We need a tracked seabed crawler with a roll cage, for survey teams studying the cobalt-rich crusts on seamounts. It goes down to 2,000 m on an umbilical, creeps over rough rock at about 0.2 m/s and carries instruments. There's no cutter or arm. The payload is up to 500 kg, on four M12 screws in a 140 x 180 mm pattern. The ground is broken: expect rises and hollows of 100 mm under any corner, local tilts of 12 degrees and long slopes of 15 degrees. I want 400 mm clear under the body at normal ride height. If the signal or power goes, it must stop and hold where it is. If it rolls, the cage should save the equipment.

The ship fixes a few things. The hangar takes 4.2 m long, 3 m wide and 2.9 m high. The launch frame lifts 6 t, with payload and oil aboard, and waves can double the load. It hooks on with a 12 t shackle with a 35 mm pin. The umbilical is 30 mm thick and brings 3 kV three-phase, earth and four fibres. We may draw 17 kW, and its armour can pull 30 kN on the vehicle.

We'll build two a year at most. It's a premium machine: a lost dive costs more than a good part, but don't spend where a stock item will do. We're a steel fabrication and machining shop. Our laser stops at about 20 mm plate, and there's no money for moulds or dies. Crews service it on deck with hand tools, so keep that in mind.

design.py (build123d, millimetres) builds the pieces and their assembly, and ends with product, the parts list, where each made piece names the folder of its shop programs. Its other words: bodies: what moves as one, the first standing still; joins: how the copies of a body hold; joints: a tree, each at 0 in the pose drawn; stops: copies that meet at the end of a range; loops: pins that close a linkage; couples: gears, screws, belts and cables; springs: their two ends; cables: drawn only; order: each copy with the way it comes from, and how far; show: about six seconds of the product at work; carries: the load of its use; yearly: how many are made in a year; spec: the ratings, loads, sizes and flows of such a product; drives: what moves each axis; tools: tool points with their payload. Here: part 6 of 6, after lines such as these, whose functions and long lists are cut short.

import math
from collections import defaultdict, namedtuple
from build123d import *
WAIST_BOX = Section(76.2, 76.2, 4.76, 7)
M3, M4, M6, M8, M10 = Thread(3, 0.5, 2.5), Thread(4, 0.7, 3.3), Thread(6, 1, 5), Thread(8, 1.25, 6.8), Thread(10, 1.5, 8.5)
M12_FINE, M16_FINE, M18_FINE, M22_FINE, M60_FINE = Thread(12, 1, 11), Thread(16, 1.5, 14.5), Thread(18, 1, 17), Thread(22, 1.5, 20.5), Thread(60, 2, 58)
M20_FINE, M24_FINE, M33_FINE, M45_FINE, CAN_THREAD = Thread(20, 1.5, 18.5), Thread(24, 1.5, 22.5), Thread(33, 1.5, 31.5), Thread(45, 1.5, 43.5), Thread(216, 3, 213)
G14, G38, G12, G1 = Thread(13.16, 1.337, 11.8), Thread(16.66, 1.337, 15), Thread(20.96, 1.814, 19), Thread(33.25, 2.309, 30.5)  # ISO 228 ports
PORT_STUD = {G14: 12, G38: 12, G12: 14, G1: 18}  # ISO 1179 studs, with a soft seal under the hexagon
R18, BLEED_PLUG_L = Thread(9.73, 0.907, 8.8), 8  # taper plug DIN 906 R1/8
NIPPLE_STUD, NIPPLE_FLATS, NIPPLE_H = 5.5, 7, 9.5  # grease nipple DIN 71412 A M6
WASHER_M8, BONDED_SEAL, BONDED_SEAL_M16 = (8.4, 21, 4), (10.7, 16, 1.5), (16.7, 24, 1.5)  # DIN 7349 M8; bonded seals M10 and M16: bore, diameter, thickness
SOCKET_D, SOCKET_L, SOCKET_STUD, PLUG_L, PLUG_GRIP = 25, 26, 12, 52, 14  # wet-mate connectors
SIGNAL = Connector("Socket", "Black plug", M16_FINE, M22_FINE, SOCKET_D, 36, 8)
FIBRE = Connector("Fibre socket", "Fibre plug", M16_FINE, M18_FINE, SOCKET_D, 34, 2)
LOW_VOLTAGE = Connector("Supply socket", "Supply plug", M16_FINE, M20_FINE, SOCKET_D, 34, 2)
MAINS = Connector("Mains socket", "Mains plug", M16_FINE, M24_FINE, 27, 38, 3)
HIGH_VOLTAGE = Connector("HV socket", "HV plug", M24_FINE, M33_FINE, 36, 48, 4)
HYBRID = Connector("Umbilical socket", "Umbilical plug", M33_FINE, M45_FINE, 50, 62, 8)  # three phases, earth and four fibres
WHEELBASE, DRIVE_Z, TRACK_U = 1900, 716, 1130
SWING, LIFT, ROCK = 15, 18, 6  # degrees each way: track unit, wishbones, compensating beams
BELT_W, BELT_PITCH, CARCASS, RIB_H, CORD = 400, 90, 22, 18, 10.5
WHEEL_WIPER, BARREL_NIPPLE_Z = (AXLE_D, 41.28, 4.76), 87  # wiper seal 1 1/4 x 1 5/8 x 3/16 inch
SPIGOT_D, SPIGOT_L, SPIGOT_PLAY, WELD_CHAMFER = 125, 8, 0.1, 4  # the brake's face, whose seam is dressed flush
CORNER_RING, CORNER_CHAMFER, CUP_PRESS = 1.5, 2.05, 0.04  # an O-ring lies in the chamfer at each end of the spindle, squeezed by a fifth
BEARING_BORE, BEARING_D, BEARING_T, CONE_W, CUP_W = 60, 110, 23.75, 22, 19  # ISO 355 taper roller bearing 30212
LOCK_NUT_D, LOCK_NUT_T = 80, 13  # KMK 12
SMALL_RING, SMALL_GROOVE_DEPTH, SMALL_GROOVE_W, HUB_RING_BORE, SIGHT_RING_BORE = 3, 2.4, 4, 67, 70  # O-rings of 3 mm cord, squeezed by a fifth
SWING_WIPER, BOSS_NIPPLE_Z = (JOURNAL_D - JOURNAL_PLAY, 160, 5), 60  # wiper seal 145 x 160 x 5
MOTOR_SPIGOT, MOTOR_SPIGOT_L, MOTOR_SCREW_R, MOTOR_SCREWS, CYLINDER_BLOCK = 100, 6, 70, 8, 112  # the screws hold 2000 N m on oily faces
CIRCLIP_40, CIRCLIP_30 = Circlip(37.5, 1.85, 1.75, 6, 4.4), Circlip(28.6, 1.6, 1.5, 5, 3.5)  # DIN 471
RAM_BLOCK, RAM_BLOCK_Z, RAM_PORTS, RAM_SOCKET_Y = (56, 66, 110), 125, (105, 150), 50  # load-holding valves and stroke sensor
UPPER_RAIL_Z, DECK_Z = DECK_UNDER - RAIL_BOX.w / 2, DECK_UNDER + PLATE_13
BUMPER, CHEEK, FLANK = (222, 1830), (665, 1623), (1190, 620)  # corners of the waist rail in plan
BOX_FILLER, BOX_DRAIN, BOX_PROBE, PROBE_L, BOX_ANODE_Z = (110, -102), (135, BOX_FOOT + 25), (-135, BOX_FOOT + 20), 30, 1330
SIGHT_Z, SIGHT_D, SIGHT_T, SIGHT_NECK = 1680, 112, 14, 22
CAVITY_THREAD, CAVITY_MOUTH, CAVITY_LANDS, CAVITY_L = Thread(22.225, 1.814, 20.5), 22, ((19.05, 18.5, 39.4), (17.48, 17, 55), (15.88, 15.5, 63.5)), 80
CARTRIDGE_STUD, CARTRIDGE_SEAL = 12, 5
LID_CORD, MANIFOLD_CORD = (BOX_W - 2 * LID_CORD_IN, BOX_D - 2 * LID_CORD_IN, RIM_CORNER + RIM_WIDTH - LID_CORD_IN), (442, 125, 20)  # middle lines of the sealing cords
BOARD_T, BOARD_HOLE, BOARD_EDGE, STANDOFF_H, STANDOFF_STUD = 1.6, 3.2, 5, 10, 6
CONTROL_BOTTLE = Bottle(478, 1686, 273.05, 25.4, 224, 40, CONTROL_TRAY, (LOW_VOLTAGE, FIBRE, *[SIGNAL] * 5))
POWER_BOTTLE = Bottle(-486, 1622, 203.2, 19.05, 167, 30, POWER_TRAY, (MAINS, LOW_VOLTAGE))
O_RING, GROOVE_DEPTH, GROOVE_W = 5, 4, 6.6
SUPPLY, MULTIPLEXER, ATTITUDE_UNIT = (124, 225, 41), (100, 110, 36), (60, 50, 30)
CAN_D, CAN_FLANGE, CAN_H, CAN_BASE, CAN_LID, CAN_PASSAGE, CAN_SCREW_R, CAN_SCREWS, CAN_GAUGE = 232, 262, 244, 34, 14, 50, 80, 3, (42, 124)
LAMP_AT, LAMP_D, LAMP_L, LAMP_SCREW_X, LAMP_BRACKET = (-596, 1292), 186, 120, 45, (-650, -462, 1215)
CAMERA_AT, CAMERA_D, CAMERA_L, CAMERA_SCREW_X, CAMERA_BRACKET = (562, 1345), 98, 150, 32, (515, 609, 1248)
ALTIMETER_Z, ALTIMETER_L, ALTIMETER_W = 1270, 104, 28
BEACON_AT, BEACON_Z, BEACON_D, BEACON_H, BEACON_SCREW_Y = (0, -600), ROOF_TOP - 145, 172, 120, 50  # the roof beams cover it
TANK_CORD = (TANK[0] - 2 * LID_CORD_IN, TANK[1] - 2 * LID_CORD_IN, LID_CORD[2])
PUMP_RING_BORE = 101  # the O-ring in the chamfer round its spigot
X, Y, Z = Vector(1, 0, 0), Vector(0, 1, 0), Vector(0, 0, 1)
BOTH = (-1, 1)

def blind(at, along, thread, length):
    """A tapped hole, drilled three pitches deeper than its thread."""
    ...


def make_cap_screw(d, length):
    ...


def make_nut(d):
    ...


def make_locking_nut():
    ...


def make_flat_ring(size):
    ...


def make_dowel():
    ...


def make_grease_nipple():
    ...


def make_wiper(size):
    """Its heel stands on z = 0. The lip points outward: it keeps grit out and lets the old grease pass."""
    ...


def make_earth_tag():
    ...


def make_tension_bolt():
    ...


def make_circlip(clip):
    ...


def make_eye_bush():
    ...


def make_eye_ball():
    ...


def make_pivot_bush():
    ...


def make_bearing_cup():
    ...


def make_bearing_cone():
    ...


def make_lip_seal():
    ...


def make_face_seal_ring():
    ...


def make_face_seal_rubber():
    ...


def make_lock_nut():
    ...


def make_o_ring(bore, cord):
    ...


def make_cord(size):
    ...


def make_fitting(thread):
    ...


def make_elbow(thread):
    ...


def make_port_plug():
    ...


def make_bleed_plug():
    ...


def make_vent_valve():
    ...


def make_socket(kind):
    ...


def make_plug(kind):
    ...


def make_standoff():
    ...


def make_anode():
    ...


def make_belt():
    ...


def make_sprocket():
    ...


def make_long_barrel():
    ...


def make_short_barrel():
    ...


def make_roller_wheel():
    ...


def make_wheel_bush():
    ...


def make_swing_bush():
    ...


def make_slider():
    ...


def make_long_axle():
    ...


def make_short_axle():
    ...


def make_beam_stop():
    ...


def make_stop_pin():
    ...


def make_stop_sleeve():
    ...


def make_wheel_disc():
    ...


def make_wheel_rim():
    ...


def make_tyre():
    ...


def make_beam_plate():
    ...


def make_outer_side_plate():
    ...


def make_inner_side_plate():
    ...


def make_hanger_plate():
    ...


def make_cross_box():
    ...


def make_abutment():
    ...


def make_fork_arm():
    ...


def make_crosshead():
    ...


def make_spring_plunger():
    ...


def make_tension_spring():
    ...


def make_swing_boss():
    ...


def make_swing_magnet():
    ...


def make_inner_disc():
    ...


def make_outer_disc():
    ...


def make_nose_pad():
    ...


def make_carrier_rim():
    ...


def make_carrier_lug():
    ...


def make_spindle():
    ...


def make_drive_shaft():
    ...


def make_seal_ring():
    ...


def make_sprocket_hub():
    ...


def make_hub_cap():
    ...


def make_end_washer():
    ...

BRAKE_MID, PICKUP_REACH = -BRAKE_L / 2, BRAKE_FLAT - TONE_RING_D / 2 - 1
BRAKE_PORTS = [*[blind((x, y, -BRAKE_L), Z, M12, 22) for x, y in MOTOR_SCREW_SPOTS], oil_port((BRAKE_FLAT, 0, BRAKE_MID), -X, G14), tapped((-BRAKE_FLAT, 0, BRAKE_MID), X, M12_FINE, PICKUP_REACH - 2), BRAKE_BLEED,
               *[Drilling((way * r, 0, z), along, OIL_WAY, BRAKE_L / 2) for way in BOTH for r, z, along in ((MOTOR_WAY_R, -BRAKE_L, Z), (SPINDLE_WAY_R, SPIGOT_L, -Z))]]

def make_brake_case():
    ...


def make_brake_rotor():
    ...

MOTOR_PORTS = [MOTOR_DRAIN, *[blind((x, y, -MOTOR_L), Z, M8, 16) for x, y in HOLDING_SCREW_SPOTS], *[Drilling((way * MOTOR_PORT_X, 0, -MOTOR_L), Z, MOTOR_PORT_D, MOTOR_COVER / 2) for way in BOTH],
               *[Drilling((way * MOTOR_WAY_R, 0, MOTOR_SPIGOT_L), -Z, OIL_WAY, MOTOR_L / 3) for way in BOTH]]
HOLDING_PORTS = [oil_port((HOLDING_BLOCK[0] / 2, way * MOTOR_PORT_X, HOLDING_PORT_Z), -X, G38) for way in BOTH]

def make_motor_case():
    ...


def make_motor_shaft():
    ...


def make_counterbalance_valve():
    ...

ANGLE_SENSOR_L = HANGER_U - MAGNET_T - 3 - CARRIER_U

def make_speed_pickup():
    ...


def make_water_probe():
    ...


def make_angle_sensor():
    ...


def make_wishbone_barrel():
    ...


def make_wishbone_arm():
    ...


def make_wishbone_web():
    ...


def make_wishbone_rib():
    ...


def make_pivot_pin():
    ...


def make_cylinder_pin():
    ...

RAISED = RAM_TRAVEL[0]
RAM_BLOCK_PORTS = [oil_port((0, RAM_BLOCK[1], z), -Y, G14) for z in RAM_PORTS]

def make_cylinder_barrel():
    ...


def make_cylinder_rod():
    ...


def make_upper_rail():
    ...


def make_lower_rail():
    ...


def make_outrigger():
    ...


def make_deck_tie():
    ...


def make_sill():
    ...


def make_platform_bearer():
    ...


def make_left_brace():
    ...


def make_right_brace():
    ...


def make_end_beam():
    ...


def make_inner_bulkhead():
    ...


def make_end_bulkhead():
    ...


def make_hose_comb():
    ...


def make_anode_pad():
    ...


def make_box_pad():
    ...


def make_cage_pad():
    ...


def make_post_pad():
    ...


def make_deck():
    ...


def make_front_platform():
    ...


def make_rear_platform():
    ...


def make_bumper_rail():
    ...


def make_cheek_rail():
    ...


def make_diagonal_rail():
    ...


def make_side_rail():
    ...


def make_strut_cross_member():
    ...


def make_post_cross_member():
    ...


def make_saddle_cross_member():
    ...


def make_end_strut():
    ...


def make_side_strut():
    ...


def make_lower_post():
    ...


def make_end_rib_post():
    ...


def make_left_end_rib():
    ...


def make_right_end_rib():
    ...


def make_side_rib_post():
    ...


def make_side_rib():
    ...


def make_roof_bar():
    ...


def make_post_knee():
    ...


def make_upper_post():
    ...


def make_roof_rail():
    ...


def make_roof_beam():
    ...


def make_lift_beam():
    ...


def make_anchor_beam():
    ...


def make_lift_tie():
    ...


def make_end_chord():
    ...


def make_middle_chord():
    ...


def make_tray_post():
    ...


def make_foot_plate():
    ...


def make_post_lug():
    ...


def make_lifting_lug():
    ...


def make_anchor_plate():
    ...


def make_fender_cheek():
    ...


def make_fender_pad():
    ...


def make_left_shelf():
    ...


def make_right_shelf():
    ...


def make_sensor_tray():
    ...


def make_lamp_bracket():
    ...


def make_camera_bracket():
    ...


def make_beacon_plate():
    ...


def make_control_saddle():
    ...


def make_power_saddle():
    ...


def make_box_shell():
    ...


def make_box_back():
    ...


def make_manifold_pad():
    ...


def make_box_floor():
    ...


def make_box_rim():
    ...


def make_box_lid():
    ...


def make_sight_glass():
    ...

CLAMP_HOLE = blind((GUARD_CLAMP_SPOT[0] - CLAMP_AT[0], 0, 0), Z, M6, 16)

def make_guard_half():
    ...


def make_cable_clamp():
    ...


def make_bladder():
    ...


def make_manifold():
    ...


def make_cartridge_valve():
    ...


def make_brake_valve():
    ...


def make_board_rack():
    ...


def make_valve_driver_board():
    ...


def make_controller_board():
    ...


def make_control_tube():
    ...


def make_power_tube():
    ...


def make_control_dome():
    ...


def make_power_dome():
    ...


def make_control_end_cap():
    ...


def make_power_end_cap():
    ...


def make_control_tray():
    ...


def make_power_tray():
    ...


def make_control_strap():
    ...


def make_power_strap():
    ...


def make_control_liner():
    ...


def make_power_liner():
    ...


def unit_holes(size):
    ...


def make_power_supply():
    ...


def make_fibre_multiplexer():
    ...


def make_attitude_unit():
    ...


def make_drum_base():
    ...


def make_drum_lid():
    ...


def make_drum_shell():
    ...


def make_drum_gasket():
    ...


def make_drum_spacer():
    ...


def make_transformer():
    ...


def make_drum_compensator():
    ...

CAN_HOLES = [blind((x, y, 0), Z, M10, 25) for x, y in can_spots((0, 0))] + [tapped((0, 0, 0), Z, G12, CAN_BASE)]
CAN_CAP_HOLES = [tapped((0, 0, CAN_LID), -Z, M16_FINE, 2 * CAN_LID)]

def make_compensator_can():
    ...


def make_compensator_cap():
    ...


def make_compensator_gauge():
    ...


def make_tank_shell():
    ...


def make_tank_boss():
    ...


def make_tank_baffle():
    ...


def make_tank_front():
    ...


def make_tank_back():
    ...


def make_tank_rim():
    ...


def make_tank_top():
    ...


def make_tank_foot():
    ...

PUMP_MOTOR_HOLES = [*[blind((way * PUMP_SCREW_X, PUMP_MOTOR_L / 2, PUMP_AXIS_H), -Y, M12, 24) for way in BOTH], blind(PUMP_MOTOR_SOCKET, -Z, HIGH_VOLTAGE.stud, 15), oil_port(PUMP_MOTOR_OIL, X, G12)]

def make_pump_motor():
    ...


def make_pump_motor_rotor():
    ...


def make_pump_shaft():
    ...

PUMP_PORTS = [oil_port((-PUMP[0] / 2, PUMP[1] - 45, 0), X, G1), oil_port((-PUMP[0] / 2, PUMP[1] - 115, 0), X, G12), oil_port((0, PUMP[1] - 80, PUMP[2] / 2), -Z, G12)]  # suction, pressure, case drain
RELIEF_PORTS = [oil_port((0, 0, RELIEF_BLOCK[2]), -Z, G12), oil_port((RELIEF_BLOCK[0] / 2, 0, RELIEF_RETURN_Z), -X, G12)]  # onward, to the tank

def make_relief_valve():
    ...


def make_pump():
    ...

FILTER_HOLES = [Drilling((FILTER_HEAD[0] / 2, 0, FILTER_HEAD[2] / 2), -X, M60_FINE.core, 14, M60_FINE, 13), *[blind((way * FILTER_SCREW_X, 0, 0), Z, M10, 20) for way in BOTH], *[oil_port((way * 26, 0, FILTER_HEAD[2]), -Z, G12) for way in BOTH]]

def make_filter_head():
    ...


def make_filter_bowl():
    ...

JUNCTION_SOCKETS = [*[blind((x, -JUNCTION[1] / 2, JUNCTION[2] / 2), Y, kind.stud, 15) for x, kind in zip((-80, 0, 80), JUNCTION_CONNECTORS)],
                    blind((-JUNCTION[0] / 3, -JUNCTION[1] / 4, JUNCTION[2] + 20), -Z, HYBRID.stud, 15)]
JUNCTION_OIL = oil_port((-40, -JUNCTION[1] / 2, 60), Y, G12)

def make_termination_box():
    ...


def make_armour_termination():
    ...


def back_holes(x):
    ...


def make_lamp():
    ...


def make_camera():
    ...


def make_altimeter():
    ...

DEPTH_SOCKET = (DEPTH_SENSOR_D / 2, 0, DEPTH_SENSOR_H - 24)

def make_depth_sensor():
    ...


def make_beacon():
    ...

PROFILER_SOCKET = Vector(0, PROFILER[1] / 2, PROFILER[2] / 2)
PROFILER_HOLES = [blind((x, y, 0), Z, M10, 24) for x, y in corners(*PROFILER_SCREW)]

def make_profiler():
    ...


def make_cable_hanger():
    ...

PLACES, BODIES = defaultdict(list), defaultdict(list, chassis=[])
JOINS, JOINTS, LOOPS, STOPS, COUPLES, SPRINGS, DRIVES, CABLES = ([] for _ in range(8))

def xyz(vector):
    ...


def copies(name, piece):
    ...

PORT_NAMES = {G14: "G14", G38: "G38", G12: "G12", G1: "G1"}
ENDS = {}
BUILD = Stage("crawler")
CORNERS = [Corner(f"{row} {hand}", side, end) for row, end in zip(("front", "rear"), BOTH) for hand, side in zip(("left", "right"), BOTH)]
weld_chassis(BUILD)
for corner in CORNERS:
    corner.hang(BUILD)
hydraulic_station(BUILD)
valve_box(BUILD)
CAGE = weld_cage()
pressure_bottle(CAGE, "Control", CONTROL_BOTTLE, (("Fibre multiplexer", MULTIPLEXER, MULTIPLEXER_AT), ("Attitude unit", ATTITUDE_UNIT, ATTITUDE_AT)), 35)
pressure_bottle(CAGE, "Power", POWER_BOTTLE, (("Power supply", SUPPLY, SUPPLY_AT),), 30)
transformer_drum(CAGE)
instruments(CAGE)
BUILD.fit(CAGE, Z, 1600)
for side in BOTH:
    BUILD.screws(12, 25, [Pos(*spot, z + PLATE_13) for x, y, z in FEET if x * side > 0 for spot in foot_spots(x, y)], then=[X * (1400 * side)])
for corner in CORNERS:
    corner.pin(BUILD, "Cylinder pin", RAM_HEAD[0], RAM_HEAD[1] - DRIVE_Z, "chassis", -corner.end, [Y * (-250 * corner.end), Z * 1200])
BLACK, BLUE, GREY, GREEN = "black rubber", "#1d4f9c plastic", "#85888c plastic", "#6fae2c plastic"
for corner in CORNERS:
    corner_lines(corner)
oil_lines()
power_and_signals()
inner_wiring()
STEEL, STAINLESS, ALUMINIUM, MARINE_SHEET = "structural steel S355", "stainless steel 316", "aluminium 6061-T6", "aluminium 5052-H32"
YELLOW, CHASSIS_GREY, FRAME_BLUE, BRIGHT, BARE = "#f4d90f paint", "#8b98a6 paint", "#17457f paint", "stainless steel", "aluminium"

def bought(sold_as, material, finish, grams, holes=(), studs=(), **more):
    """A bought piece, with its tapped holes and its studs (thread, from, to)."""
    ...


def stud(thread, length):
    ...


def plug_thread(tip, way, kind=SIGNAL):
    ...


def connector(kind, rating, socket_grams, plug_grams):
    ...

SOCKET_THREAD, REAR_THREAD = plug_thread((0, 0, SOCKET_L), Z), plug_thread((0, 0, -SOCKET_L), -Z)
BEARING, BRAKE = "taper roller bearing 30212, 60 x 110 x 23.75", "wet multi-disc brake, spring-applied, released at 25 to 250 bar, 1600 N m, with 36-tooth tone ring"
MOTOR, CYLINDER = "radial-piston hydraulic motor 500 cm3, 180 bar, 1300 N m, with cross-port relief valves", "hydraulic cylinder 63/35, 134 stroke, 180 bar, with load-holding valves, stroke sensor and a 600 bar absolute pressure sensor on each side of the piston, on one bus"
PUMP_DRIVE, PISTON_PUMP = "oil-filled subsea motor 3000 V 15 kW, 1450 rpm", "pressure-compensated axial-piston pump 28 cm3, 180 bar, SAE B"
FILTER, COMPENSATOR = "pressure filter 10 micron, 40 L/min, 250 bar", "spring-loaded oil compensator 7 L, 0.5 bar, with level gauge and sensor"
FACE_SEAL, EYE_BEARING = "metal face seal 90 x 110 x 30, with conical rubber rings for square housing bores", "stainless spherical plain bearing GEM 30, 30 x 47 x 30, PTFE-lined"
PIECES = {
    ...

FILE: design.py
    "Grease nipple": bought("stainless grease nipple M6, DIN 71412 A, straight", STAINLESS, BRIGHT, 2.5, studs=[stud(M6, NIPPLE_STUD)]),
    "Wheel wiper": bought("rubber-covered grease wiper 31.75 x 41.28 x 4.76", "rubber NBR", BLACK, 5),
    "Swing wiper": bought("rubber-covered grease wiper 145 x 160 x 5", "rubber NBR", BLACK, 30),
    "Earth tag": bought("tinned cable lug DIN 46234 6-2.5", "copper", "tin", 1),
    "Spindle O-ring": {"bought": "ORING 110x1.5", "material": "rubber NBR"},
    "Brake O-ring": {"bought": "ORING 125x1.5", "material": "rubber NBR"},
    "Motor O-ring": {"bought": "ORING 100x1.5", "material": "rubber NBR"},
    "Pump O-ring": {"bought": "ORING 101x1.5", "material": "rubber NBR"},
    "Hub O-ring": {"bought": "ORING 67x3", "material": "rubber NBR"},
    "Sight O-ring": {"bought": "ORING 70x3", "material": "rubber NBR"},
    **{name: bought("round sealing cord 5 mm, vulcanised to a loop", "rubber NBR", BLACK, grams) for name, grams in (("Lid cord", 27), ("Manifold cord", 27), ("Tank cord", 56))},
    "Control O-ring": {"bought": "ORING 216x5", "material": "rubber NBR"},
    "Power O-ring": {"bought": "ORING 159x5", "material": "rubber NBR"},
    "Circlip 40": bought("shaft circlip DIN 471 40 x 1.75, groove 37.5 x 1.85", "stainless spring steel 301", BRIGHT, 6, flexible=True),
    "Circlip 30": bought("shaft circlip DIN 471 30 x 1.5, groove 28.6 x 1.6", "stainless spring steel 301", BRIGHT, 3.3, flexible=True),
    "Pivot bush": bought("flanged plain bush 40 x 44 x 30, flange 52, fibre-filled PPS for use under water, 75 MPa", "PPS-GF40", "dark grey plastic", 13),
    "Eye bush": bought(EYE_BEARING, "stainless steel 420", "steel", 70),
    "Eye ball": bought(EYE_BEARING, "stainless steel 420", "steel", 90),
    "Bearing cup": bought(BEARING, "bearing steel 100Cr6", "steel", 290),
    "Bearing cone": bought(BEARING, "bearing steel 100Cr6", "steel", 590),
    "Lock nut": bought("bearing lock nut KMK 12, M60 x 2, with locking screw", "steel C45", "steel", 200, [blind((0, 0, 0), Z, M60_FINE, LOCK_NUT_T)]),
    "Lip seal": bought("rotary shaft seal 70 x 90 x 10, type A, nbr", "rubber NBR", BLACK, 55),
    "Fixed face seal": bought(FACE_SEAL, "cast iron", "steel", 150),
    "Running face seal": bought(FACE_SEAL, "cast iron", "steel", 150),
    "Face seal rubber": bought(FACE_SEAL, "rubber NBR", BLACK, 18),
    "Belt": bought("endless rubber track 400 x 90 x 41 with steel cores and cords", "rubber NR", "#1f1f24 plastic", 85000),
    "Brake case": bought(BRAKE, "ductile iron", YELLOW, 13500, BRAKE_PORTS),
    "Brake rotor": bought(BRAKE, "steel C45", "steel", 3000),
    "Motor case": bought(MOTOR, "ductile iron", YELLOW, 19000, MOTOR_PORTS),
    "Motor shaft": bought(MOTOR, "alloy steel 42CrMo4", "steel", 5500),
    "Counterbalance valve": bought("double counterbalance valve for the motor's port face, with its O-rings, G3/8, set to 235 bar, pilot 4.5 to 1", "steel C45", "#202226 paint", 1900, HOLDING_PORTS),
    "Speed pickup": bought("potted magnetic speed pickup M12 x 1, 24 V 0.3 W", STAINLESS, BRIGHT, 110, studs=[stud(M12_FINE, PICKUP_REACH), SOCKET_THREAD]),
    "Angle sensor": bought("sealed magnetic angle sensor M18 x 1, 24 V 0.5 W", STAINLESS, BRIGHT, 220, studs=[stud(M18_FINE, ANGLE_SENSOR_L), SOCKET_THREAD]),
    "Water probe": bought("sealed water-in-oil probe M12 x 1, 24 V 0.3 W", STAINLESS, BRIGHT, 90, studs=[stud(M12_FINE, PROBE_L), SOCKET_THREAD]),
    "Swing magnet": bought("coded magnet arc for the angle sensor, potted", "PA6", "black plastic", 18),
    "Cylinder barrel": bought(CYLINDER, "steel C45", "#202226 paint", 9700, RAM_BLOCK_PORTS, [plug_thread((way * (RAM_BLOCK[0] / 2 + PLUG_GRIP), RAM_SOCKET_Y, RAM_BLOCK_Z), X * way) for way in BOTH]),
    "Cylinder rod": bought(CYLINDER, STAINLESS, "chrome", 5500),
    **{f"{kind} {size}": bought(f"{sold_as} G{'/'.join(size[1:])}, crimped", STAINLESS, BRIGHT, round(weight * thread.d**2), studs=[stud(thread, PORT_STUD[thread])])
       for kind, sold_as, weight in (("Fitting", "hose end with swivel nut on a stud adaptor", 0.4), ("Elbow", "banjo hose end with its bolt", 0.55)) for thread, size in PORT_NAMES.items() if f"{kind} {size}" in PLACES},
    "Port plug": bought("port plug G1/2 with hexagon socket and captive soft seal", STAINLESS, BRIGHT, 35, studs=[stud(G12, PORT_STUD[G12])]),
    "Bleed plug": bought("stainless taper screw plug DIN 906 R1/8, hexagon socket 5", STAINLESS, BRIGHT, 4, studs=[stud(R18, BLEED_PLUG_L)]),
    "Vent valve": bought("subsea relief valve G1/4 with O-ring, opens outward at 1 bar, with hand vent and port for the vacuum test", STAINLESS, BRIGHT, 40, studs=[stud(G14, PORT_STUD[G14])]),
    **connector(SIGNAL, "eight poles, 50 V 10 A", 80, 70),
    **connector(FIBRE, "two single-mode fibres", 70, 60),
    **connector(LOW_VOLTAGE, "two poles, 50 V 30 A", 75, 65),
    **connector(MAINS, "300 V 10 A, two poles and earth", 90, 75),
    **connector(HIGH_VOLTAGE, "3.6 kV 10 A, three poles and earth", 190, 130),
    **connector(HYBRID, "electro-optical: 3.6 kV 10 A, three poles, earth and four single-mode fibres", 450, 220),
    "Red plug": bought("wet-mate cable plug with red locking sleeve, keyed, eight poles, 50 V 10 A", "acetal (POM)", "#c8102e plastic", 70, [blind((0, 0, 0), Z, SIGNAL.sleeve, PLUG_GRIP)]),
    "Armour termination": bought("resin-cast armour termination for a 30 mm umbilical, 30 kN, with bend stiffener", STAINLESS, "#202226 paint", 4500),
    "Standoff": bought("brass board spacer M3, 10 high, with stud", "brass C360", "brass", 2.2, [blind((0, 0, STANDOFF_H), -Z, M3, STANDOFF_STUD)], [stud(M3, STANDOFF_STUD)]),
    "Anode": bought("bolt-on zinc disc anode 76", "zinc", "zinc", 730),
    "Pump motor": bought(PUMP_DRIVE, ALUMINIUM, "#17181b paint", 110000, PUMP_MOTOR_HOLES),
    "Pump motor rotor": bought(PUMP_DRIVE, "steel C45", "steel", 40000),
    "Pump": bought(PISTON_PUMP, "ductile iron", "#17181b paint", 20300, PUMP_PORTS),
    "Pump shaft": bought(PISTON_PUMP, "alloy steel 42CrMo4", "steel", 1700),
    "Relief valve": bought("line-mounted pressure relief valve G1/2, set to 200 bar, 60 L/min", "steel C45", "zinc steel", 2100, RELIEF_PORTS, [stud(G12, PORT_STUD[G12])]),
    "Filter head": bought(FILTER, "ductile iron", "#1668c4 paint", 6000, FILTER_HOLES),
    "Filter bowl": bought(FILTER, "steel C45", "#10305e paint", 4000, studs=[stud(M60_FINE, 10)]),
    "Compensator can": bought(COMPENSATOR, "PVC", "black plastic", 11000, [*CAN_HOLES, blind((0, 0, CAN_H), -Z, CAN_THREAD, 20)]),
    "Compensator cap": bought(COMPENSATOR, ALUMINIUM, BARE, 3300, CAN_CAP_HOLES, [stud(CAN_THREAD, CAN_LID)]),
    "Compensator gauge": bought(COMPENSATOR, "PC", "#d5dade plastic", 60),
    "Cartridge valve": bought("proportional 4/3 cartridge valve for the four-way cavity of size 10, A and B to tank at rest, two coils 24 V 0.8 A, 250 bar", "steel C45", "blackened steel", 750, studs=[stud(CAVITY_THREAD, CARTRIDGE_STUD)]),
    "Brake valve": bought("4/2 solenoid cartridge valve for the four-way cavity of size 10, A and B to tank at rest and both to pressure when on, 24 V 0.8 A, 250 bar", "steel C45", "blackened steel", 650, studs=[stud(CAVITY_THREAD, CARTRIDGE_STUD)]),
    "Sight glass": bought("oil sight glass M60 x 2", ALUMINIUM, "#e9edf1 paint", 330, studs=[stud(M60_FINE, SIGHT_NECK)]),
    "Bladder": bought("spring-loaded oil bladder 6 L in a case, 0.4 bar", "PVC", "black plastic", 6500, studs=[stud(M16_FINE, SOCKET_STUD)]),
    "Cable clamp": bought("twin cable clamp for 22 mm", "PP", "#c8102e plastic", 90, [CLAMP_HOLE]),
    "Cable hanger": bought("ring hanger M8, 52 eye", STAINLESS, "blackened steel", 350, studs=[stud(M8, 12)]),
    "Power supply": bought("conduction-cooled power supply 230 V to 24 V 600 W, 25 A, fused", MARINE_SHEET, BARE, 1300, unit_holes(SUPPLY)),
    "Fibre multiplexer": bought("fibre multiplexer for video, Ethernet and serial lines, 24 V 8 W", ALUMINIUM, "black paint", 400, unit_holes(MULTIPLEXER)),
    "Attitude unit": bought("attitude and heading unit 24 V 1 W", ALUMINIUM, "orange paint", 110, unit_holes(ATTITUDE_UNIT)),
    "Transformer": bought("toroidal transformer 3000 V to 230 V, 2 kVA, with a 6 A fuse in its secondary", "copper", "#7a4a1e plastic", 19000),
    "Drum compensator": bought("spring-loaded oil compensator 3 L, 0.5 bar", ALUMINIUM, "#dfe6ee paint", 6000, studs=[stud(M16_FINE, SOCKET_STUD)]),
    "Termination box": bought("oil-filled umbilical termination box, 3 kV and fibres, with a fuse for each outlet", STAINLESS, "#4a4d52 paint", 55000, [*JUNCTION_SOCKETS, JUNCTION_OIL]),
    "Lamp": bought("subsea LED lamp 24 V 100 W", ALUMINIUM, "chrome", 4500, back_holes(LAMP_SCREW_X), [REAR_THREAD]),
    "Camera": bought("subsea colour camera 24 V 6 W", "titanium grade 2", "#9aa0a8 paint", 2200, back_holes(CAMERA_SCREW_X), [REAR_THREAD]),
    "Altimeter": bought("acoustic altimeter 24 V 2 W", "acetal (POM)", "black plastic", 200, back_holes(CAMERA_SCREW_X), [plug_thread((ALTIMETER_L / 2 + PLUG_GRIP, 0, ALTIMETER_W / 2), X)]),
    "Depth sensor": bought("depth and conductivity sensor 24 V 1 W", "titanium grade 2", BRIGHT, 1400, studs=[stud(M16_FINE, SOCKET_STUD), plug_thread(Vector(DEPTH_SOCKET) + X * PLUG_GRIP, X)]),
    "Beacon": bought("acoustic positioning beacon 24 V 10 W", ALUMINIUM, "black plastic", 4000, back_holes(BEACON_SCREW_Y), [REAR_THREAD]),
    "Profiler": bought("sub-bottom profiler transducer 24 V 40 W", "acetal (POM)", "black plastic", 12000, PROFILER_HOLES, [plug_thread(PROFILER_SOCKET + Y * PLUG_GRIP, Y)]),
}


if __name__ == "__main__":
    assembly = Compound(children=[
        *copies("Inner bulkhead", make_inner_bulkhead()),  # Inner bulkhead
        *copies("End bulkhead", make_end_bulkhead()),  # End bulkhead
        *copies("Upper rail", make_upper_rail()),  # Upper rail
        *copies("Lower rail", make_lower_rail()),  # Lower rail
        *copies("Post pad", make_post_pad()),  # Post pad
        *copies("Deck tie", make_deck_tie()),  # Deck tie
        *copies("Outrigger", make_outrigger()),  # Outrigger
        *copies("Deck", make_deck()),  # Deck
        *copies("Sill", make_sill()),  # Sill
        *copies("Platform bearer", make_platform_bearer()),  # Platform bearer
        *copies("End beam", make_end_beam()),  # End beam
        *copies("Front platform", make_front_platform()),  # Front platform
        *copies("Rear platform", make_rear_platform()),  # Rear platform
        *copies("Left brace", make_left_brace()),  # Left brace
        *copies("Right brace", make_right_brace()),  # Right brace
        *copies("Wishbone arm", make_wishbone_arm()),  # Wishbone arm
        *copies("Wishbone barrel", make_wishbone_barrel()),  # Wishbone barrel
        *copies("Wishbone rib", make_wishbone_rib()),  # Wishbone rib
        *copies("Wishbone web", make_wishbone_web()),  # Wishbone web
        *copies("Spindle", make_spindle()),  # Spindle
        *copies("Inner disc", make_inner_disc()),  # Inner disc
        *copies("Carrier rim", make_carrier_rim()),  # Carrier rim
        *copies("Outer disc", make_outer_disc()),  # Outer disc
        *copies("Nose pad", make_nose_pad()),  # Nose pad
        *copies("Carrier lug", make_carrier_lug()),  # Carrier lug
        *copies("Anode pad", make_anode_pad()),  # Anode pad
        *copies("Inner side plate", make_inner_side_plate()),  # Inner side plate
        *copies("Outer side plate", make_outer_side_plate()),  # Outer side plate
        *copies("Cross box", make_cross_box()),  # Cross box
        *copies("Hanger plate", make_hanger_plate()),  # Hanger plate
        *copies("Abutment", make_abutment()),  # Abutment
        *copies("Fork arm", make_fork_arm()),  # Fork arm
        *copies("Crosshead", make_crosshead()),  # Crosshead
        *copies("Long barrel", make_long_barrel()),  # Long barrel
        *copies("Short barrel", make_short_barrel()),  # Short barrel
        *copies("Roller wheel", make_roller_wheel()),  # Roller wheel
        *copies("Wheel disc", make_wheel_disc()),  # Wheel disc
        *copies("Wheel rim", make_wheel_rim()),  # Wheel rim
        *copies("Beam plate", make_beam_plate()),  # Beam plate
        *copies("Beam stop", make_beam_stop()),  # Beam stop
        *copies("Swing boss", make_swing_boss()),  # Swing boss
        *copies("Seal ring", make_seal_ring()),  # Seal ring
        *copies("Side rail", make_side_rail()),  # Side rail
        *copies("Diagonal rail", make_diagonal_rail()),  # Diagonal rail
        *copies("Cheek rail", make_cheek_rail()),  # Cheek rail
        *copies("Bumper rail", make_bumper_rail()),  # Bumper rail
        *copies("Strut cross member", make_strut_cross_member()),  # Strut cross member
        *copies("Post cross member", make_post_cross_member()),  # Post cross member
        *copies("Saddle cross member", make_saddle_cross_member()),  # Saddle cross member
        *copies("End strut", make_end_strut()),  # End strut
        *copies("Side strut", make_side_strut()),  # Side strut
        *copies("Lower post", make_lower_post()),  # Lower post
        *copies("Foot plate", make_foot_plate()),  # Foot plate
        *copies("Post lug", make_post_lug()),  # Post lug
        *copies("Post knee", make_post_knee()),  # Post knee
        *copies("Upper post", make_upper_post()),  # Upper post
        *copies("Roof rail", make_roof_rail()),  # Roof rail
        *copies("Roof beam", make_roof_beam()),  # Roof beam
        *copies("Lift beam", make_lift_beam()),  # Lift beam
        *copies("Lift tie", make_lift_tie()),  # Lift tie
        *copies("Lifting lug", make_lifting_lug()),  # Lifting lug

        *copies("End rib post", make_end_rib_post()),  # End rib post
        *copies("Left end rib", make_left_end_rib()),  # Left end rib
        *copies("Right end rib", make_right_end_rib()),  # Right end rib
        *copies("Side rib post", make_side_rib_post()),  # Side rib post
        *copies("Side rib", make_side_rib()),  # Side rib
        *copies("Roof bar", make_roof_bar()),  # Roof bar
        *copies("Left shelf", make_left_shelf()),  # Left shelf
        *copies("Right shelf", make_right_shelf()),  # Right shelf
        *copies("Control saddle", make_control_saddle()),  # Control saddle
        *copies("Power saddle", make_power_saddle()),  # Power saddle
        *copies("Lamp bracket", make_lamp_bracket()),  # Lamp bracket
        *copies("Camera bracket", make_camera_bracket()),  # Camera bracket
        *copies("Beacon plate", make_beacon_plate()),  # Beacon plate
        *copies("Tray post", make_tray_post()),  # Tray post
        *copies("Sensor tray", make_sensor_tray()),  # Sensor tray
        *copies("End chord", make_end_chord()),  # End chord
        *copies("Middle chord", make_middle_chord()),  # Middle chord
        *copies("Cage pad", make_cage_pad()),  # Cage pad
        *copies("Anchor plate", make_anchor_plate()),  # Anchor plate
        *copies("Anchor beam", make_anchor_beam()),  # Anchor beam
        *copies("Pivot pin", make_pivot_pin()),  # Pivot pin
        *copies("Cylinder pin", make_cylinder_pin()),  # Cylinder pin
        *copies("Long axle", make_long_axle()),  # Long axle
        *copies("Short axle", make_short_axle()),  # Short axle
        *copies("Stop pin", make_stop_pin()),  # Stop pin
        *copies("Spring plunger", make_spring_plunger()),  # Spring plunger
        *copies("End washer", make_end_washer()),  # End washer
        *copies("Hub cap", make_hub_cap()),  # Hub cap
        *copies("Fender cheek", make_fender_cheek()),  # Fender cheek
        *copies("Control strap", make_control_strap()),  # Control strap
        *copies("Power strap", make_power_strap()),  # Power strap
        *copies("Tank shell", make_tank_shell()),  # Tank shell
        *copies("Tank front", make_tank_front()),  # Tank front
        *copies("Tank back", make_tank_back()),  # Tank back
        *copies("Tank top", make_tank_top()),  # Tank top
        *copies("Tank foot", make_tank_foot()),  # Tank foot
        *copies("Tank baffle", make_tank_baffle()),  # Tank baffle
        *copies("Tank rim", make_tank_rim()),  # Tank rim
        *copies("Tank boss", make_tank_boss()),  # Tank boss
        *copies("Tension spring", make_tension_spring()),  # Tension spring
        *copies("Drive shaft", make_drive_shaft()),  # Drive shaft
        *copies("Sprocket hub", make_sprocket_hub()),  # Sprocket hub
        *copies("Sprocket", make_sprocket()),  # Sprocket
        *copies("Wheel bush", make_wheel_bush()),  # Wheel bush
        *copies("Swing bush", make_swing_bush()),  # Swing bush
        *copies("Slider", make_slider()),  # Slider
        *copies("Tyre", make_tyre()),  # Tyre
        *copies("Fender pad", make_fender_pad()),  # Fender pad
        *copies("Hose comb", make_hose_comb()),  # Hose comb
        *copies("Stop sleeve", make_stop_sleeve()),  # Stop sleeve
        *copies("Drum gasket", make_drum_gasket()),  # Drum gasket
        *copies("Control liner", make_control_liner()),  # Control liner
        *copies("Power liner", make_power_liner()),  # Power liner
        *copies("Box shell", make_box_shell()),  # Box shell
        *copies("Box back", make_box_back()),  # Box back
        *copies("Box floor", make_box_floor()),  # Box floor
        *copies("Box rim", make_box_rim()),  # Box rim
        *copies("Manifold pad", make_manifold_pad()),  # Manifold pad
        *copies("Box pad", make_box_pad()),  # Box pad
        *copies("Guard half", make_guard_half()),  # Guard half
        *copies("Board rack", make_board_rack()),  # Board rack
        *copies("Control tray", make_control_tray()),  # Control tray
        *copies("Power tray", make_power_tray()),  # Power tray
        *copies("Box lid", make_box_lid()),  # Box lid
        *copies("Drum base", make_drum_base()),  # Drum base
        *copies("Drum shell", make_drum_shell()),  # Drum shell
        *copies("Drum lid", make_drum_lid()),  # Drum lid
        *copies("Manifold", make_manifold()),  # Manifold
        *copies("Control tube", make_control_tube()),  # Control tube
        *copies("Control dome", make_control_dome()),  # Control dome
        *copies("Control end cap", make_control_end_cap()),  # Control end cap
        *copies("Power tube", make_power_tube()),  # Power tube
        *copies("Power dome", make_power_dome()),  # Power dome
        *copies("Power end cap", make_power_end_cap()),  # Power end cap
        *copies("Drum spacer", make_drum_spacer()),  # Drum spacer
        *copies("Valve driver board", make_valve_driver_board()),  # Valve driver board
        *copies("Controller board", make_controller_board()),  # Controller board
        *copies("Tension bolt", make_tension_bolt()),  # Tension bolt
        *copies("Nut M20", make_nut(20)),  # Nut M20
        *copies("Locking nut", make_locking_nut()),  # Locking nut
        *copies("Bonded seal", make_flat_ring(BONDED_SEAL)),  # Bonded seal
        *copies("Bonded seal M16", make_flat_ring(BONDED_SEAL_M16)),  # Bonded seal M16
        *copies("Washer M8", make_flat_ring(WASHER_M8)),  # Washer M8
        *copies("Dowel", make_dowel()),  # Dowel
        *copies("Grease nipple", make_grease_nipple()),  # Grease nipple
        *copies("Wheel wiper", make_wiper(WHEEL_WIPER)),  # Wheel wiper
        *copies("Swing wiper", make_wiper(SWING_WIPER)),  # Swing wiper
        *copies("Earth tag", make_earth_tag()),  # Earth tag
        *copies("Spindle O-ring", make_o_ring(BEARING_D, CORNER_RING)),  # Spindle O-ring
        *copies("Brake O-ring", make_o_ring(SPIGOT_D, CORNER_RING)),  # Brake O-ring
        *copies("Motor O-ring", make_o_ring(MOTOR_SPIGOT, CORNER_RING)),  # Motor O-ring
        *copies("Pump O-ring", make_o_ring(PUMP_RING_BORE, CORNER_RING)),  # Pump O-ring
        *copies("Hub O-ring", make_o_ring(HUB_RING_BORE, SMALL_RING)),  # Hub O-ring
        *copies("Sight O-ring", make_o_ring(SIGHT_RING_BORE, SMALL_RING)),  # Sight O-ring
        *copies("Lid cord", make_cord(LID_CORD)),  # Lid cord
        *copies("Manifold cord", make_cord(MANIFOLD_CORD)),  # Manifold cord
        *copies("Tank cord", make_cord(TANK_CORD)),  # Tank cord
        *copies("Control O-ring", make_o_ring(CONTROL_BOTTLE.seat - 2 * GROOVE_DEPTH, O_RING)),  # Control O-ring
        *copies("Power O-ring", make_o_ring(POWER_BOTTLE.seat - 2 * GROOVE_DEPTH, O_RING)),  # Power O-ring
        *copies("Circlip 40", make_circlip(CIRCLIP_40)),  # Circlip 40
        *copies("Circlip 30", make_circlip(CIRCLIP_30)),  # Circlip 30
        *copies("Pivot bush", make_pivot_bush()),  # Pivot bush
        *copies("Eye bush", make_eye_bush()),  # Eye bush
        *copies("Eye ball", make_eye_ball()),  # Eye ball
        *copies("Bearing cup", make_bearing_cup()),  # Bearing cup
        *copies("Bearing cone", make_bearing_cone()),  # Bearing cone
        *copies("Lock nut", make_lock_nut()),  # Lock nut
        *copies("Lip seal", make_lip_seal()),  # Lip seal
        *copies("Fixed face seal", make_face_seal_ring()),  # Fixed face seal
        *copies("Running face seal", make_face_seal_ring()),  # Running face seal
        *copies("Face seal rubber", make_face_seal_rubber()),  # Face seal rubber
        *copies("Belt", make_belt()),  # Belt
        *copies("Brake case", make_brake_case()),  # Brake case
        *copies("Brake rotor", make_brake_rotor()),  # Brake rotor
        *copies("Motor case", make_motor_case()),  # Motor case
        *copies("Motor shaft", make_motor_shaft()),  # Motor shaft
        *copies("Counterbalance valve", make_counterbalance_valve()),  # Counterbalance valve
        *copies("Speed pickup", make_speed_pickup()),  # Speed pickup
        *copies("Angle sensor", make_angle_sensor()),  # Angle sensor
        *copies("Water probe", make_water_probe()),  # Water probe
        *copies("Swing magnet", make_swing_magnet()),  # Swing magnet
        *copies("Cylinder barrel", make_cylinder_barrel()),  # Cylinder barrel
        *copies("Cylinder rod", make_cylinder_rod()),  # Cylinder rod
        *copies("Fitting G14", make_fitting(G14)),  # Fitting G14
        *copies("Fitting G38", make_fitting(G38)),  # Fitting G38
        *copies("Fitting G12", make_fitting(G12)),  # Fitting G12
        *copies("Fitting G1", make_fitting(G1)),  # Fitting G1
        *copies("Elbow G14", make_elbow(G14)),  # Elbow G14
        *copies("Elbow G12", make_elbow(G12)),  # Elbow G12
        *copies("Port plug", make_port_plug()),  # Port plug
        *copies("Bleed plug", make_bleed_plug()),  # Bleed plug
        *copies("Vent valve", make_vent_valve()),  # Vent valve
        *copies("Socket", make_socket(SIGNAL)),  # Socket
        *copies("HV socket", make_socket(HIGH_VOLTAGE)),  # HV socket
        *copies("HV plug", make_plug(HIGH_VOLTAGE)),  # HV plug
        *copies("Fibre socket", make_socket(FIBRE)),  # Fibre socket
        *copies("Fibre plug", make_plug(FIBRE)),  # Fibre plug
        *copies("Supply socket", make_socket(LOW_VOLTAGE)),  # Supply socket
        *copies("Supply plug", make_plug(LOW_VOLTAGE)),  # Supply plug
        *copies("Mains socket", make_socket(MAINS)),  # Mains socket
        *copies("Mains plug", make_plug(MAINS)),  # Mains plug
        *copies("Umbilical socket", make_socket(HYBRID)),  # Umbilical socket
        *copies("Umbilical plug", make_plug(HYBRID)),  # Umbilical plug
        *copies("Black plug", make_plug(SIGNAL)),  # Black plug
        *copies("Red plug", make_plug(SIGNAL)),  # Red plug
        *copies("Standoff", make_standoff()),  # Standoff
        *copies("Anode", make_anode()),  # Anode
        *copies("Pump motor", make_pump_motor()),  # Pump motor
        *copies("Pump motor rotor", make_pump_motor_rotor()),  # Pump motor rotor
        *copies("Pump", make_pump()),  # Pump
        *copies("Pump shaft", make_pump_shaft()),  # Pump shaft
        *copies("Relief valve", make_relief_valve()),  # Relief valve
        *copies("Filter head", make_filter_head()),  # Filter head
        *copies("Filter bowl", make_filter_bowl()),  # Filter bowl
        *copies("Compensator can", make_compensator_can()),  # Compensator can
        *copies("Compensator cap", make_compensator_cap()),  # Compensator cap
        *copies("Compensator gauge", make_compensator_gauge()),  # Compensator gauge
        *copies("Cartridge valve", make_cartridge_valve()),  # Cartridge valve
        *copies("Brake valve", make_brake_valve()),  # Brake valve
        *copies("Sight glass", make_sight_glass()),  # Sight glass
        *copies("Bladder", make_bladder()),  # Bladder
        *copies("Cable clamp", make_cable_clamp()),  # Cable clamp
        *copies("Cable hanger", make_cable_hanger()),  # Cable hanger
        *copies("Power supply", make_power_supply()),  # Power supply
        *copies("Fibre multiplexer", make_fibre_multiplexer()),  # Fibre multiplexer
        *copies("Attitude unit", make_attitude_unit()),  # Attitude unit
        *copies("Transformer", make_transformer()),  # Transformer
        *copies("Drum compensator", make_drum_compensator()),  # Drum compensator
        *copies("Termination box", make_termination_box()),  # Termination box
        *copies("Armour termination", make_armour_termination()),  # Armour termination
        *copies("Lamp", make_lamp()),  # Lamp
        *copies("Camera", make_camera()),  # Camera
        *copies("Altimeter", make_altimeter()),  # Altimeter
        *copies("Depth sensor", make_depth_sensor()),  # Depth sensor
        *copies("Beacon", make_beacon()),  # Beacon
        *copies("Profiler", make_profiler()),  # Profiler
        *copies("Screw M3x6", make_cap_screw(3, 6)),  # Screw M3x6
        *copies("Screw M4x10", make_cap_screw(4, 10)),  # Screw M4x10
        *copies("Screw M4x25", make_cap_screw(4, 25)),  # Screw M4x25
        *copies("Screw M6x10", make_cap_screw(6, 10)),  # Screw M6x10
        *copies("Screw M6x12", make_cap_screw(6, 12)),  # Screw M6x12
        *copies("Screw M6x16", make_cap_screw(6, 16)),  # Screw M6x16
        *copies("Screw M6x30", make_cap_screw(6, 30)),  # Screw M6x30
        *copies("Screw M6x35", make_cap_screw(6, 35)),  # Screw M6x35
        *copies("Screw M6x40", make_cap_screw(6, 40)),  # Screw M6x40
        *copies("Screw M8x16", make_cap_screw(8, 16)),  # Screw M8x16
        *copies("Screw M8x20", make_cap_screw(8, 20)),  # Screw M8x20
        *copies("Screw M8x25", make_cap_screw(8, 25)),  # Screw M8x25
        *copies("Screw M8x30", make_cap_screw(8, 30)),  # Screw M8x30
        *copies("Screw M8x40", make_cap_screw(8, 40)),  # Screw M8x40
        *copies("Screw M8x140", make_cap_screw(8, 140)),  # Screw M8x140
        *copies("Screw M10x25", make_cap_screw(10, 25)),  # Screw M10x25
        *copies("Screw M10x30", make_cap_screw(10, 30)),  # Screw M10x30
        *copies("Screw M10x35", make_cap_screw(10, 35)),  # Screw M10x35
        *copies("Screw M10x80", make_cap_screw(10, 80)),  # Screw M10x80
        *copies("Screw M10x120", make_cap_screw(10, 120)),  # Screw M10x120
        *copies("Screw M12x25", make_cap_screw(12, 25)),  # Screw M12x25
        *copies("Screw M12x30", make_cap_screw(12, 30)),  # Screw M12x30
        *copies("Screw M12x35", make_cap_screw(12, 35)),  # Screw M12x35
        *copies("Screw M12x40", make_cap_screw(12, 40)),  # Screw M12x40
        *copies("Screw M12x70", make_cap_screw(12, 70)),  # Screw M12x70
        *copies("Screw M12x90", make_cap_screw(12, 90)),  # Screw M12x90
        *copies("Screw M12x130", make_cap_screw(12, 130)),  # Screw M12x130
        *copies("Screw M16x35", make_cap_screw(16, 35)),  # Screw M16x35
        *copies("Screw M16x40", make_cap_screw(16, 40)),  # Screw M16x40
        *copies("Screw M16x50", make_cap_screw(16, 50)),  # Screw M16x50
        *copies("Screw M16x60", make_cap_screw(16, 60)),  # Screw M16x60
    ])


def pose(drive, front=(0, 0), rear=(0, 0)):
    """The sprockets' angle, and each axle's cylinder stroke and swing."""
    corners_at = {f"{corner.name} {joint}": value for corner in CORNERS for joint, value in zip(("drive", "height", "swing"), (drive, *(rear if corner.end > 0 else front)))}
    return {"pump": 6 * drive, **corners_at}


product = {
    "name": "Four-track seabed mining crawler",
    "yearly": 2,
    "pieces": PIECES,
    "bodies": dict(BODIES),
    "joins": JOINS,
    "joints": JOINTS,
    "loops": LOOPS,
    "stops": STOPS,
    "couples": COUPLES,
    "springs": SPRINGS,
    "drives": DRIVES,
    "tools": [{"on": "Deck-1", "at": [0, 0, DECK_Z], "payload_kg": 500}],
    "carries": [{"on": ["Deck-1"], "newtons": 5000}],
    # Umbilical: its armour ends on the roof; its tail brings three phases, earth and four fibres to the electro-optical socket on the termination box.
    # Rails: 3000 V three-phase, 5 A, from the termination box, through a fuse each, to the pump motor (15 kW, black cable) and the transformer (right blue cable);
    #   230 V, 3 A, from the transformer's 6 A fuse to the supply in the power bottle; 24 V, 15 A of its 25, through 30 A connectors to the controller board, which fuses every 24 V line and switches those of the lamp and the valve drivers.
    # Earth: a core in each 3000 V and 230 V cable, on a screw of its own in the transformer's drum and in the power bottle. The umbilical brings it from the ship.
    # Oil: 180 bar, 40 L/min, from the tank through pump, relief valve (200 bar) and filter to the manifold, and back; the cases of pump and motors drain to the tank, which two compensators hold 0.5 bar above the sea.
    # Track motors (4) and height cylinders (4): one proportional valve each, two coils of 0.8 A, on the low-side outputs of the two valve driver boards; two hoses each.
    #   With its valve at rest, each is held by its own counterbalance or load-holding valves.
    # Brakes (4): the brake valve feeds all four lines while its coil is on, and vents them when it is off, so that the springs close them.
    # Speed pickups, swing angle sensors, the cylinders' stroke and pressure sensors, the water probe and the levels of the rear and deck compensators: one RS-485 and 24 V bus for each corner, on the driver boards' bus inputs.
    # Driver boards: 24 V (6.3 A fuses) and RS-485 from the controller, by the two thick cables on the lid.
    # Lamp: a switched line (6.3 A). Profiler and beacon: a line of 3 A. Camera, altimeter, depth sensor and front compensator's level: a line of 1 A. All share the instrument bus.
    # Video and the controller's link to the ship go to the fibre multiplexer; the left blue cable carries its fibres to the termination box, where they are spliced to the umbilical's.
    # Stop: the button in the ship's cabinet opens the 3000 V contactor; without 24 V or signal the valves centre, the brakes close and the cylinders lock. There are no fans.
    "cables": CABLES,
    "order": BUILD.steps,
    "show": [
        {"move": pose(40, front=(RAISED, 0)), "seconds": 0.7, "steady": True},
        {"move": pose(80, front=(RAISED, -SWING)), "seconds": 0.7, "steady": True},
        {"move": pose(135, front=(RAISED, SWING)), "seconds": 1, "steady": True},
        {"move": pose(160, front=(RAISED, 0)), "seconds": 0.5, "steady": True},
        {"move": pose(200, rear=(RAISED, 0)), "seconds": 0.7, "steady": True},
        {"move": pose(240, rear=(RAISED, -SWING)), "seconds": 0.7, "steady": True},
        {"move": pose(295, rear=(RAISED, SWING)), "seconds": 1, "steady": True},
        {"move": pose(320, rear=(RAISED, 0)), "seconds": 0.5, "steady": True},
        {"move": pose(360), "seconds": 0.7, "steady": True},
    ],
    "spec": {
        "grams": 3875000,
        "size": [2 * TRACK_U + BELT_W, 2 * BUMPER[1] + WAIST_BOX.w, None],
        "volts": 3000,
        "watts": 17000,
        "ip": 68,  # it works at 2000 m, under 200 bar
        "loads": [{"in": "Tank shell-1", "bar": 0.5}, {"in": "Box shell-1", "bar": 0.4}, {"in": "Manifold-1", "bar": 200}, {"joint": CORNERS[0].drive, "newton_metres": 1300}],
        # From the return line to the suction line; the rest of the oil's way lies in hoses and bought units
        "flows": [{"of": "oil", "bar": 0.5, "in": xyz(ENDS["tank"][-1][2].at + Y * 5), "out": xyz(ENDS["tank"][1][2].at - Y * 5), "bore": 10}],
    },
}
